Workshops with small machining centres change drills, reamers and end mills many times a shift. They need a collet chuck that holds round-shank cutters in a BT30 spindle and passes coolant to the cut. A worn drill must be replaceable by a new one at the same depth without a fresh setting. Workpieces sit among low clamps, so the front must be short and slim.

A setter changes cutters at a bench with common hand tools, and the pull stud stays fitted. The chuck lives among coolant, oil and chips. It is delivered for 7 to 8 mm shanks. Other shanks up to 10 mm are held with standard collets that users can buy anywhere.

The maker is a toolholder shop without forging dies or moulds. One person assembles and gauges each chuck by hand.

| Item | Target or limit |
|---|---|
| Yearly volume | 5,000 |
| Spindle, BT30 to MAS 403 | 7:24 taper, 31.75 mm at the gauge line, 48.4 mm long; flange 46 mm across, from 2 to 22 mm ahead of that line; gripper groove 8 mm wide, centred at 13.6 mm; two drive slots 16.1 mm wide |
| Pull stud | 12.5 mm pilot, M12 to at least 24 mm deep; pull up to 6 kN |
| Gauge line to front face | 65 mm at most |
| Diameter ahead of flange | 32 mm at most |
| Mass, without stud and cutter | 0.6 kg at most |
| Cutting torque, 7 to 8 mm shank | 20 N m without slip |
| Side force at front face | 1,000 N |
| Drilling thrust | 1,500 N |
| Speed and balance | 12,000 rpm, G6.3 |
| Coolant through spindle | up to 20 bar, solid or hollow cutters |
| Depth setting, 7 to 8 mm shank | at least 12 mm of range |
| Hand force to tighten | 250 N at most, on a 250 mm tool |

# The design

## What the limits ask for

The spindle fixes the back half of the chuck. The open questions are the collet size, the nut, the depth stop and the length ahead of the flange.

Balance is tight. G6.3 at 12,000 rpm allows 6.3 / 1,257 = 0.005 mm of offset, which on 500 g is 2.5 g mm for the whole chuck.

## Choices weighed

| Question | Chosen | Rejected, and why |
|---|---|---|
| Collet | ER16, ISO 15488: shanks to 10 mm, nut 28 mm across | ER11 stops at 7 mm; an ER20 hexagon nut is 34 mm across, over the 32 mm limit |
| Nut drive | Hexagon, 25 mm across flats | A slotted round nut needs its own hook spanner |
| Collet release | Lip in the nut pulls it out | Plain nut: the 8° seat has a slope of 0.14, close to friction at 0.12, so the collet can stick |
| Setting the stop | Key through the open collet | From the tail, the stud has to come out |
| Keeping the setting | Nylon plugs in the screw's thread | A 5 mm jam screw behind it cuts 13.9 mm of range to 8.9 mm |

## Where 57 mm of reach comes from

From tail to front the axis holds:

- 34 mm drilled for the stud, and a 1.9 mm drill point
- 5 mm of web
- a 1.5 mm drill point and 4 mm of core
- 26.7 mm of M10 thread for the stop
- the 22 mm collet cavity
- 10.3 mm of open collet ahead of the nose

That makes 105.4 mm, or 57 mm ahead of the gauge line. A nose 10 mm shorter, with the same web, would leave 3.9 mm of depth setting. Using the full 65 mm would raise the bending moment at the gauge line from 57 to 65 N m and gain nothing the brief asks for.

## Grip from a hand-tightened nut

The nose thread is M22 x 1.5. The rated torque is 56 N m, or 224 N on a 250 mm spanner. With friction at 0.12, thread and cone give an axial force of 56,000 / (0.24 + 0.12 × 26.4) = 16.4 kN.

The 8° seat turns this into 16.4 / tan(8° + 6.8°) = 62 kN of radial grip. On a 7 mm shank that holds 0.12 × 62,000 × 0.0035 = 26 N m, before the small loss to the collet's own spring. The thread's lead angle is 1.3°, so the nut locks itself.

Closing the collet by 1 mm takes 3.6 mm of collet travel. The collet's 30° nose shrinks too, so the nut travels 4.4 mm. Fully closed, the nut still clears the body's shoulder by 0.9 mm, and its web clears the nose face by 0.7 mm. Thread overlap is 7.7 mm at both ends of the stroke; with the collet open, 1 mm of that lies on the nose's chamfer.

## A lip that unbalances the nut

The collet is tilted, hooked over a lip 0.9 mm thick and straightened until it clicks. The lip's bore is 16.5 mm and 1 mm off centre, so on one side it reaches 1.25 mm under the collet's 17 mm head.

That bore costs about 1.8 g mm, most of the chuck's allowance. Three scallops in the thread relief, under the corners on the heavy side, take it back to an estimated 0.1 g mm. They leave the thinnest wall, 1.3 mm at the flats, untouched.

## A depth stop that lets coolant past

The stop is an M10 screw with a 4 mm hexagon socket right through. Its 6.6 mm tip enters the collet even when that has closed to 7 mm. On full thread, and with the whole closing stroke free, it stops a shank 27 to 41 mm behind the open collet's face.

A solid shank would cover the socket. A slot across the tip gives coolant about 16 mm² of exit, against 14 mm² in the socket. The body's thread crests bite 0.55 mm into two nylon plugs, which are to hold the setting between cutters; their grip after soaking and resetting is to be tested.

Drilling thrust lands on about 9.5 mm² of tip face: 1,500 / 9.5 = 158 MPa. The screw's thread, with at least 7.8 mm engaged, sees only about 10 MPa in shear.

## Body strength

Along the axis, the weakest nose section is the thread undercut, 19.8 mm across, with 3.5 mm of wall over the seat. The nut's pull gives 16,400 / 178 = 92 MPa. The side force, 21.4 mm ahead of it, adds 21,400 / 626 = 34 MPa. The grip also spreads the nose: 62,000 / (π × 13.6 × 17.2) = 84 MPa on the seat gives about 84 × 8 / 2 = 340 MPa of hoop stress at the mouth, where the wall is 2 mm. The stud's pull on 18 mm of full M12 thread is about 12 MPa in shear.

## Materials and making at 5,000 a year

| Piece | Material | Process | What it asks of the shape |
|---|---|---|---|
| Body | 20MnCr5, cased to 58 HRC | Turned from bar, slots milled, case hardened, blackened, ground, balanced | Neck behind the flange for the wheel; reliefs behind nose thread and stud pilot; round slot ends |
| Nut | 42CrMo4, 45 HRC, blackened | Turned from bar; flats, lip and scallops milled; cone ground | 1 mm root radius in the relief; lip reachable from behind |
| Stop screw | 42CrMo4, 34 HRC, blackened | Turned, socket broached, slot and plug seats milled | Through socket, chamfered at both ends |
| Lock plug, 2 off | PA6 | Turned from rod | Plain cylinder |
| Collet | Spring steel | Bought, ER16 for 8 to 7 mm | Seat, cone and lip to ISO 15488 |

Bar turning wastes well over half the body's blank. A forging would save swarf, but it needs dies the shop lacks, and every working face would still be machined.

A hard case suits the taper and seat, which wear at each change. Bare and blackened steel both rust in coolant unless the user keeps them oiled. The threads are masked while carburising, since carbon would make their crests brittle. Nose thread and seat are ground in one holding, so that nut and collet share an axis.

The collet is bought because hardening, grinding and slitting such a spring is specialist work. Stud, cutter and spanner are the user's.

## Assembly

1. Wash and gauge the body, and check its balance.
2. Press both plugs into the stop screw and run it in from the front.
3. Clip the collet into the nut.
4. Screw both onto the nose, finger tight.
5. Check run-out on a test bar, check balance again, oil and pack.

## Check against the brief

| Target | Verdict |
|---|---|
| 5,000 a year | No dies or moulds needed; not costed |
| BT30 sizes | Met as drawn: taper 31.75 by 48.4 mm, flange 46 mm, groove 8 mm, slots 16.1 mm |
| Stud seat, 6 kN | Met: 25 mm to the end of full thread; 12 MPa against a shear yield of about 310 MPa |
| Reach 65 mm | Met: 57 mm |
| Front diameter 32 mm | Met: 28 mm, and 31 mm at the fillet against the flange |
| Mass 0.6 kg | Met: about 0.50 kg |
| Torque 20 N m | 26 N m calculated; to be tested |
| Side force 1,000 N | Nose at about 126 MPa along the axis and 340 MPa around its mouth with the nut tight, against a core yield of about 540 MPa; fatigue at the undercut to be worked out, grip to be tested |
| Thrust 1,500 N | Met: 158 MPa at the tip, which yields at about 900 MPa |
| G6.3 at 12,000 rpm | To be tested on each body, then with nut and collet on |
| Coolant 20 bar | Path open; flow to be tested |
| Depth range 12 mm | Met: 13.9 mm |
| Hand force 250 N | Met: 224 N |

Limits and open points:

- **Nut wall.** The relief's root is the most stressed spot. Bending there is estimated at 700 MPa on an 8 mm shank and 890 MPa on a 7 mm shank, against a yield of about 1,300 MPa. The full 250 N of hand force would add 12%. This needs a test and, since every cutter change loads it, a fatigue sum before release. If either fails, the wall must be thicker.
- **Other shanks.** A 10 mm shank cannot enter the stop's thread, so it seats at most 32 mm deep. The tip cannot enter a plain collet bore under 6.6 mm.
- **Repeat depth.** The collet draws the shank back as it tightens, so the setter leaves the shank a few tenths of a millimetre off the stop. How closely a new drill repeats the old depth is to be tested, against a tolerance the buyer has yet to give. If feel is too coarse, the stop screw needs a sprung tip.
- **Coolant.** A slotted collet leaks. Behind a solid shank its slits set the flow, and around a 7 mm shank the 0.2 mm gap beside the tip can throttle it further. Too little flow past a solid shank would call for a slimmer tip or a collet with coolant jets; too little through a hollow cutter, for a sealed collet.

design.py (build123d, millimetres) builds the pieces and their assembly, and ends with product, the parts list, where each made piece names the folder of its shop programs. Its other words: bodies: what moves as one, the first standing still; joins: how the copies of a body hold; joints: a tree, each at 0 in the pose drawn; holds_by: the pair that keeps a setting, or hand, or load; stops: copies that meet at the end of a range; order: each copy with the way it comes from, and how far; show: about six seconds of the product at work; stands: false if it is held, hung or bolted down; mounted: what a wall, door or bench holds; comes_out: pulls right out; part_of: the larger machine; yearly: how many are made in a year; spec: the ratings, loads, sizes and flows of such a product; turn: leaves its place by turning.

FILE: design.py
"""BT30 ER16 collet chuck. Each piece lies along its own Z, with +Z toward the cutter."""
from math import cos, radians, sin, tan

from build123d import *


# Shank, MAS 403 BT30; z = 0 is the gauge line
GAUGE_D, TAPER, TAIL_Z, TAIL_CHAMFER = 31.75, 7 / 24, -48.4, 0.6
NECK_D, NECK_Z, NECK_FILLET = 31, 0.9, 0.5
FLANGE_D, FLANGE_BACK, FLANGE_FRONT, FLANGE_CHAMFER = 46, 2, 22, 0.8
VEE_Z, VEE_W, VEE_ROOT_D, VEE_ANGLE = 13.6, 8, 38, 60
SLOT_W, SLOT_FLOOR, SLOT_END, SLOT_FILLET, SLOT_LEAD, SLOT_CHAMFER = 16.1, 16.3, 19, 0.5, 0.5, 1

# Seat for a BT30 pull stud; depths from the tail
PILOT_D, PILOT_DEPTH, PILOT_CHAMFER = 12.5, 7, 0.5
PILOT_RELIEF_D, PILOT_RELIEF_W = 13.2, 1.5
STUD_D, STUD_PITCH, STUD_DEPTH = 12, 1.75, 30  # full thread down to 25, then the tap's lead
STUD_CORE_D, STUD_CORE_DEPTH = 10.2, 34
PASSAGE_D, DRILL_POINT = 6, 140

GAUGE_L, NOSE_D, NOSE_FILLET, SHOULDER_CHAMFER = 57, 28, 1.5, 0.4
THREAD_D, PITCH, THREAD_L, THREAD_CHAMFER = 22, 1.5, 13, 1
UNDERCUT_D, UNDERCUT_W, UNDERCUT_FILLET = 19.8, 3, 0.6
SEAT_D, SEAT_ANGLE, CAVITY_D, CAVITY_DEPTH = 16, 8, 10.5, 22

# Stop screw, M10, with a socket that the key enters from either end
STOP_D, STOP_PITCH, STOP_L, STOP_CHAMFER = 10, 1.5, 10, 1
KEY_AF, KEY_PLAY, KEY_LEAD = 4, 0.06, 0.5
STOP_THREAD_Z, STOP_CORE_D, STOP_CORE_Z, STOP_Z = -2, 8.5, -6, 12  # the thread's last 4 are the tap's lead
TIP_D, TIP_L, PORT_W, PORT_DEPTH = 6.6, 4, 3, 3
PLUGS, PLUG_D, PLUG_L, PLUG_FLOOR, PLUG_PRESS = 2, 3, 1.8, 3, 0.1

# Collet, ISO 15488 ER16, for shanks of 8 to 7; z = 0 is its face
COLLET_D, COLLET_L, COLLET_BORE, CLOSES_BY = 17, 27.5, 8, 1
CONE_L, CONE_ANGLE, GROOVE_D, GROOVE_W, COLLET_GAUGE = 4, 30, 13.8, 2.7, 10.3
SLITS, SLIT_W, SLIT_L, COLLET_CHAMFER = 12, 0.6, 26, 0.3

# Nut, ER16 hexagon form; z = 0 is its back
NUT_D, NUT_L, NUT_CHAMFER, NUT_FACE_D = 28, 18, 0.8, 24.5
NUT_AF, FLAT_Z, FLAT_RUNOUT, NUT_TURN = 25, 8.5, 2, -6
NUT_RELIEF_D, NUT_RELIEF_W, NUT_RELIEF_FILLET = 22.4, 3, 1
LIP_Z, LIP_T, LIP_D, LIP_OFFSET = 12.8, 0.9, 16.5, 1
RECESS_D, RECESS_W = 17.6, 1
SCALLOP_D, SCALLOP_OFFSET = 12, 5.85

SEAT_SLOPE, CONE_SLOPE = tan(radians(SEAT_ANGLE)), tan(radians(CONE_ANGLE))
VEE_ROOT_W = VEE_W - (FLANGE_D - VEE_ROOT_D) * tan(radians(VEE_ANGLE / 2))
NOSE_Z = GAUGE_L - COLLET_GAUGE
SHOULDER_Z = NOSE_Z - THREAD_L
THREAD_Z = SHOULDER_Z + UNDERCUT_W
UNDERCUT_DEPTH = (THREAD_D - UNDERCUT_D) / 2
SEAT_END = NOSE_Z - (SEAT_D - CAVITY_D) / 2 / SEAT_SLOPE
# The nut is finger tight on the open collet, with all its closing travel left
NUT_Z, COLLET_Z = GAUGE_L - NUT_L, GAUGE_L
COLLET_TRAVEL = CLOSES_BY / 2 / SEAT_SLOPE
NUT_TRAVEL = COLLET_TRAVEL + CLOSES_BY / 2 / CONE_SLOPE
TIP_Z, PLUG_Z = STOP_L + TIP_L, STOP_L / 2
PLUG_SEATS = [Rot(Z=360 * k / PLUGS) * Location((0, PLUG_FLOOR, PLUG_Z), (-90, 0, 0)) for k in range(PLUGS)]


def taper_r(z):
    """Radius of the spindle taper."""
    return (GAUGE_D + TAPER * z) / 2


def collet_r(z):
    """Radius of the collet's long cone."""
    return SEAT_D / 2 + (z + COLLET_GAUGE) * SEAT_SLOPE


def cone_r(z):
    """Radius of the cone in the nut."""
    return COLLET_D / 2 - (z + NUT_Z - COLLET_Z + CONE_L) * CONE_SLOPE


def corners(sketch, *points):
    return [sketch.vertices().sort_by_distance((*point, 0))[0] for point in points]


def make_body():
    rim, root, nose = FLANGE_D / 2, VEE_ROOT_D / 2, NOSE_D / 2
    pilot_end, point = TAIL_Z + PILOT_DEPTH, 2 * tan(radians(DRILL_POINT / 2))
    with BuildPart() as body:
        # Taper, neck, flange with gripper groove, nose and thread
        with BuildSketch(Plane.XZ) as outside:
            Polygon((0, TAIL_Z), (taper_r(TAIL_Z), TAIL_Z), (taper_r(0), 0),
                    (NECK_D / 2, NECK_Z), (NECK_D / 2, FLANGE_BACK), (rim, FLANGE_BACK),
                    (rim, VEE_Z - VEE_W / 2), (root, VEE_Z - VEE_ROOT_W / 2),
                    (root, VEE_Z + VEE_ROOT_W / 2), (rim, VEE_Z + VEE_W / 2),
                    (rim, FLANGE_FRONT), (nose, FLANGE_FRONT), (nose, SHOULDER_Z),
                    (UNDERCUT_D / 2, SHOULDER_Z), (UNDERCUT_D / 2, THREAD_Z - UNDERCUT_DEPTH),
                    (THREAD_D / 2, THREAD_Z), (THREAD_D / 2, NOSE_Z), (0, NOSE_Z), align=None)
            chamfer(corners(outside, (taper_r(TAIL_Z), TAIL_Z)), TAIL_CHAMFER)
            chamfer(corners(outside, (rim, FLANGE_BACK), (rim, FLANGE_FRONT)), FLANGE_CHAMFER)
            chamfer(corners(outside, (nose, SHOULDER_Z)), SHOULDER_CHAMFER)
            chamfer(corners(outside, (THREAD_D / 2, NOSE_Z)), THREAD_CHAMFER)
            fillet(corners(outside, (NECK_D / 2, FLANGE_BACK)), NECK_FILLET)
            fillet(corners(outside, (nose, FLANGE_FRONT)), NOSE_FILLET)
            fillet(corners(outside, (UNDERCUT_D / 2, SHOULDER_Z)), UNDERCUT_FILLET)
        revolve(axis=Axis.Z)

        # Pull stud seat
        with BuildSketch(Plane.XZ):
            Polygon((0, TAIL_Z), (PILOT_D / 2 + PILOT_CHAMFER, TAIL_Z), (PILOT_D / 2, TAIL_Z + PILOT_CHAMFER),
                    (PILOT_D / 2, pilot_end - PILOT_RELIEF_W), (PILOT_RELIEF_D / 2, pilot_end - PILOT_RELIEF_W),
                    (PILOT_RELIEF_D / 2, pilot_end), (STUD_D / 2, pilot_end),
                    (STUD_D / 2, TAIL_Z + STUD_DEPTH), (STUD_CORE_D / 2, TAIL_Z + STUD_DEPTH),
                    (STUD_CORE_D / 2, TAIL_Z + STUD_CORE_DEPTH),
                    (0, TAIL_Z + STUD_CORE_DEPTH + STUD_CORE_D / point), align=None)
        revolve(axis=Axis.Z, mode=Mode.SUBTRACT)

        # Collet seat and stop screw thread
        with BuildSketch(Plane.XZ):
            Polygon((0, STOP_CORE_Z - STOP_CORE_D / point), (STOP_CORE_D / 2, STOP_CORE_Z),
                    (STOP_CORE_D / 2, STOP_THREAD_Z), (STOP_D / 2, STOP_THREAD_Z),
                    (STOP_D / 2, NOSE_Z - CAVITY_DEPTH), (CAVITY_D / 2, NOSE_Z - CAVITY_DEPTH),
                    (CAVITY_D / 2, SEAT_END), (SEAT_D / 2, NOSE_Z), (0, NOSE_Z), align=None)
        revolve(axis=Axis.Z, mode=Mode.SUBTRACT)
        Hole(PASSAGE_D / 2)  # coolant passage

        # Drive slots, with a lead-in for the spindle's keys and a chamfer at the round end
        with BuildPart(mode=Mode.PRIVATE) as slot:
            with BuildSketch(Plane.YZ.offset(SLOT_FLOOR)):
                SlotOverall(2 * SLOT_END, SLOT_W, rotation=90)
                with Locations((0, FLANGE_BACK + SLOT_LEAD)):
                    Trapezoid(SLOT_W + 2 * FLANGE_BACK, FLANGE_BACK, 45, align=(Align.CENTER, Align.MAX))
            extrude(amount=rim)
            floor = slot.faces().sort_by(Axis.X)[0]
            fillet(floor.edges().filter_by_position(Axis.Z, FLANGE_BACK / 2, SLOT_END + 1), SLOT_FILLET)
            with Locations(Plane.YZ.offset(rim - SLOT_CHAMFER) * Pos(0, SLOT_END - SLOT_W / 2)):
                Cone(SLOT_W / 2, SLOT_W, SLOT_W / 2, align=(Align.CENTER, Align.CENTER, Align.MIN))
        with PolarLocations(0, 2):
            add(slot.part, mode=Mode.SUBTRACT)
    return body.part


def make_nut():
    lip_front, bevel = LIP_Z + LIP_T, (NUT_D - NUT_FACE_D) / 2
    cone_start = lip_front + RECESS_W
    with BuildPart() as nut:
        # Ring with thread, relief, web, recess and pressing cone
        with BuildSketch(Plane.XZ) as section:
            Polygon((THREAD_D / 2, 0), (NUT_D / 2 - NUT_CHAMFER, 0), (NUT_D / 2, NUT_CHAMFER),
                    (NUT_D / 2, NUT_L - bevel), (NUT_FACE_D / 2, NUT_L),
                    (cone_r(NUT_L), NUT_L), (cone_r(cone_start), cone_start),
                    (RECESS_D / 2, cone_start), (RECESS_D / 2, lip_front), (0, lip_front), (0, LIP_Z),
                    (NUT_RELIEF_D / 2, LIP_Z), (NUT_RELIEF_D / 2, LIP_Z - NUT_RELIEF_W),
                    (THREAD_D / 2, LIP_Z - NUT_RELIEF_W), align=None)
            fillet(corners(section, (NUT_RELIEF_D / 2, LIP_Z)), NUT_RELIEF_FILLET)
        revolve(axis=Axis.Z)

        # The off-centre bore leaves the lip that pulls the collet out
        with BuildSketch(Plane.XY.offset(LIP_Z)):
            with Locations((LIP_OFFSET, 0)):
                Circle(LIP_D / 2)
        extrude(amount=LIP_T + RECESS_W, mode=Mode.SUBTRACT)

        # Scallops under the three corners on the lip's side balance that bore
        with BuildPart(mode=Mode.PRIVATE) as scallop:
            with BuildSketch(Plane.XY.offset(LIP_Z)):
                Circle(SCALLOP_D / 2)
            extrude(amount=-NUT_RELIEF_W)
            fillet(scallop.edges().sort_by(Axis.Z)[-1], NUT_RELIEF_FILLET)
        with PolarLocations(SCALLOP_OFFSET, 3, start_angle=120, angular_range=180):
            add(scallop.part, mode=Mode.SUBTRACT)

        # Spanner flats
        with BuildPart(mode=Mode.PRIVATE) as flat:
            with BuildSketch(Plane.YZ):
                with Locations((NUT_AF / 2, FLAT_Z)):
                    RectangleRounded(NUT_L, NUT_L, FLAT_RUNOUT, align=Align.MIN)
            extrude(amount=NUT_D / 2, both=True)
        with PolarLocations(0, 6):
            add(flat.part, mode=Mode.SUBTRACT)
    return nut.part


def make_collet():
    groove_back = -CONE_L - GROOVE_W
    with BuildPart() as collet:
        # Bore, long cone, extraction groove and nose cone
        with BuildSketch(Plane.XZ) as section:
            Polygon((COLLET_BORE / 2, 0), (COLLET_BORE / 2, -COLLET_L), (collet_r(-COLLET_L), -COLLET_L),
                    (collet_r(groove_back), groove_back), (GROOVE_D / 2, groove_back), (GROOVE_D / 2, -CONE_L),
                    (COLLET_D / 2, -CONE_L), (COLLET_D / 2 - CONE_L * CONE_SLOPE, 0), align=None)
            chamfer(corners(section, (COLLET_BORE / 2, -COLLET_L), (collet_r(-COLLET_L), -COLLET_L),
                            (COLLET_BORE / 2, 0)), COLLET_CHAMFER)
        revolve(axis=Axis.Z)

        # Slits from the face and from the back, in turn, make it a zigzag spring
        for root, way, start in ((-SLIT_L, 1, 0), (SLIT_L - COLLET_L, -1, 360 / SLITS)):
            with BuildSketch(Plane.XY.offset(root)):
                with PolarLocations(0, SLITS // 2, start):
                    Rectangle(COLLET_D, SLIT_W, align=(Align.MIN, Align.CENTER))
            extrude(amount=way * COLLET_L, mode=Mode.SUBTRACT)
    return collet.part


def make_stop_screw():
    with BuildPart() as screw:
        # Thread, and a tip that the collet passes over as it closes
        with BuildSketch(Plane.XZ) as section:
            Polygon((KEY_AF / 2, 0), (STOP_D / 2, 0), (STOP_D / 2, STOP_L), (TIP_D / 2, STOP_L),
                    (TIP_D / 2, TIP_Z), (KEY_AF / 2, TIP_Z), align=None)
            chamfer(corners(section, (STOP_D / 2, 0), (STOP_D / 2, STOP_L)), STOP_CHAMFER)
            chamfer(corners(section, (KEY_AF / 2, 0), (KEY_AF / 2, TIP_Z)), KEY_LEAD)
        revolve(axis=Axis.Z)

        # Hexagon socket, right through
        with BuildSketch():
            RegularPolygon((KEY_AF + KEY_PLAY) / 2, 6, major_radius=False)
        extrude(amount=TIP_Z, mode=Mode.SUBTRACT)

        # A slot across the tip lets coolant out behind a solid shank
        with BuildSketch(Plane.XZ):
            with Locations((0, TIP_Z)):
                SlotOverall(2 * PORT_DEPTH, PORT_W, rotation=90)
        extrude(amount=TIP_D, both=True, mode=Mode.SUBTRACT)

        # Seats for the lock plugs
        with Locations(*PLUG_SEATS):
            Cylinder(PLUG_D / 2, STOP_D / 2, align=(Align.CENTER, Align.CENTER, Align.MIN), mode=Mode.SUBTRACT)
    return screw.part


def make_lock_plug():
    with BuildPart() as plug:
        with BuildSketch():
            Circle((PLUG_D + PLUG_PRESS) / 2)
        extrude(amount=PLUG_L)
    return plug.part


def on_axis(z):
    """The place in the product of a point on the body's axis."""
    return [-z, 0, FLANGE_D / 2]


def thread(male, d, pitch, start, end):
    return {"male": male, "d": d, "pitch": pitch, "from": [0, 0, start], "to": [0, 0, end]}


FORWARD = [-1, 0, 0]
OFF_LIP = Vector(0, sin(radians(NUT_TURN)), cos(radians(NUT_TURN)))  # across the nut, away from its lip

# Ends of travel in degrees: the collet shut and drawn out; the stop screw bottomed and against the collet
NUT_TIGHT, NUT_OFF = -360 * NUT_TRAVEL / PITCH, 360 * (COLLET_L - COLLET_GAUGE) / PITCH
STOP_IN = 360 * (STOP_THREAD_Z + (STOP_D - STOP_CORE_D) / 2 - STOP_CHAMFER - STOP_Z) / STOP_PITCH
STOP_OUT = 360 * (COLLET_Z - COLLET_L + COLLET_CHAMFER - STOP_L - STOP_Z) / STOP_PITCH

product = {
    "name": "BT30 ER16 collet chuck",
    "yearly": 5000,
    "part_of": "machining centre",
    "stands": False,
    "mounted": ["Body-1"],  # in the spindle, by the user's pull stud
    "pieces": {
        "Body": {"folder": "body", "material": "case-hardening steel 20MnCr5", "finish": "ground steel",
                 "inside": "blackened steel",  # every face that is not ground is black, the nose too
                 "threads": [thread(True, THREAD_D, PITCH, NOSE_Z, THREAD_Z),
                             thread(False, STOP_D, STOP_PITCH, NOSE_Z - CAVITY_DEPTH, STOP_THREAD_Z),
                             thread(False, STUD_D, STUD_PITCH, TAIL_Z + PILOT_DEPTH, TAIL_Z + STUD_DEPTH)]},
        "Nut": {"folder": "nut", "material": "alloy steel 42CrMo4", "finish": "blackened steel",
                "threads": [thread(False, THREAD_D, PITCH, 0, LIP_Z - NUT_RELIEF_W)]},
        "Collet": {"bought": "collet ISO 15488 ER16, 8 to 7", "material": "spring steel", "finish": "ground steel"},
        "Stop screw": {"folder": "stop_screw", "material": "alloy steel 42CrMo4", "finish": "blackened steel",
                       "threads": [thread(True, STOP_D, STOP_PITCH, STOP_L, 0)]},
        "Lock plug": {"folder": "lock_plug", "material": "PA6", "finish": "white plastic"},
    },
    # The collet travels with the nut, but swivels in it and stops turning once it is seated
    "bodies": {"body": ["Body-1"], "nut": ["Nut-1", "Collet-1"], "stop": ["Stop screw-1", "Lock plug-1", "Lock plug-2"]},
    "joins": [["Collet-1", "Nut-1", "snap"],
              ["Lock plug-1", "Stop screw-1", "press"], ["Lock plug-2", "Stop screw-1", "press"]],
    "joints": [
        # Below 0 the collet closes, and its wedge preloads the self-locking thread.
        # The thread lets go after five turns; the rest of the way out is a straight pull
        {"name": "nut", "type": "screw", "on": "body", "moves": "nut", "at": on_axis(NUT_Z), "axis": FORWARD,
         "pitch": PITCH, "range": [NUT_TIGHT, NUT_OFF], "comes_out": True, "holds_by": ["Collet-1", "Body-1"]},
        # Set with a key through the open collet; the crests of the body's thread bite 0.55 into the nylon plugs
        {"name": "stop", "type": "screw", "on": "body", "moves": "stop", "at": on_axis(STOP_Z), "axis": FORWARD,
         "pitch": STOP_PITCH, "range": [STOP_IN, STOP_OUT], "holds_by": ["Lock plug-1", "Body-1"]},
    ],
    "stops": [{"joint": "stop", "at": STOP_IN, "between": ["Stop screw-1", "Body-1"]},
              {"joint": "stop", "at": STOP_OUT, "between": ["Stop screw-1", "Collet-1"]}],
    "order": [
        {"put": ["Body-1"]},
        {"group": "stop", "steps": [
            {"put": ["Stop screw-1"]},
            {"put": ["Lock plug-1"], "from": [0, 1, 0], "travel": 5},
            {"put": ["Lock plug-2"], "from": [0, -1, 0], "travel": 5}]},
        {"put": ["@stop"], "from": FORWARD, "travel": 40},
        {"group": "nut and collet", "steps": [
            {"put": ["Nut-1"]},
            # The collet is hooked over the lip, then straightened until it clicks
            {"put": ["Collet-1"], "path": [[*(OFF_LIP * 1.2 + (0.25, 0, 0))], [25, 0, 0]],
             "turn": {"at": [*(Vector(on_axis(COLLET_Z - CONE_L)) - OFF_LIP * COLLET_D / 2)],
                      "axis": [*Vector(FORWARD).cross(OFF_LIP)], "angle": 11}}]},
        {"put": ["@nut and collet"], "from": FORWARD, "travel": 25},
    ],
    "show": [{"move": {"nut": NUT_OFF}, "seconds": 2.5},
             {"move": {"stop": -720}, "seconds": 1},
             {"move": {"nut": 0}, "seconds": 2},
             {"move": {"nut": -360}, "seconds": 1}],
    "spec": {
        "size": [COLLET_Z - TAIL_Z, FLANGE_D, FLANGE_D],
        "grams": 500,
        "mates": [["Body-1", "BT30 holder"], ["Body-1", "BT30 stud seat"], ["Body-1", "ER16 chuck"],
                  ["Collet-1", "ER16 collet"], ["Nut-1", "ER16 nut"]],
        "loads": [{"joint": "nut", "newton_metres": 56},  # spanner
                  {"on": "Collet-1", "newtons": 1000, "way": [0, 1, 0], "at": on_axis(COLLET_Z)},  # milling, through the shank
                  {"on": "Body-1", "newtons": 1000, "way": [0, 1, 0], "at": on_axis(NOSE_Z)},  # the same, at the seat
                  {"on": "Stop screw-1", "newtons": 1500, "way": [1, 0, 0]},  # drilling
                  {"on": "Body-1", "newtons": 6000, "way": [1, 0, 0], "at": on_axis(TAIL_Z + PILOT_DEPTH)}],  # drawbar
        # Not sealed: coolant leaves through a hollow cutter and through the collet's slits
        "flows": [{"of": "coolant", "bar": 20, "in": on_axis(TAIL_Z + 1), "out": on_axis(COLLET_Z - 1), "bore": KEY_AF}],
    },
}

if __name__ == "__main__":
    lying = (0, -90, 0)
    assembly = Compound(children=[
        Location(on_axis(0), lying) * make_body(),  # Body-1
        Location(on_axis(STOP_Z), lying) * make_stop_screw(),  # Stop screw-1
        *[Location(on_axis(STOP_Z), lying) * seat * make_lock_plug() for seat in PLUG_SEATS],  # Lock plug
        Location(on_axis(COLLET_Z), lying) * make_collet(),  # Collet-1
        Location(on_axis(NUT_Z), lying) * Rot(Z=NUT_TURN) * make_nut(),  # Nut-1
    ])
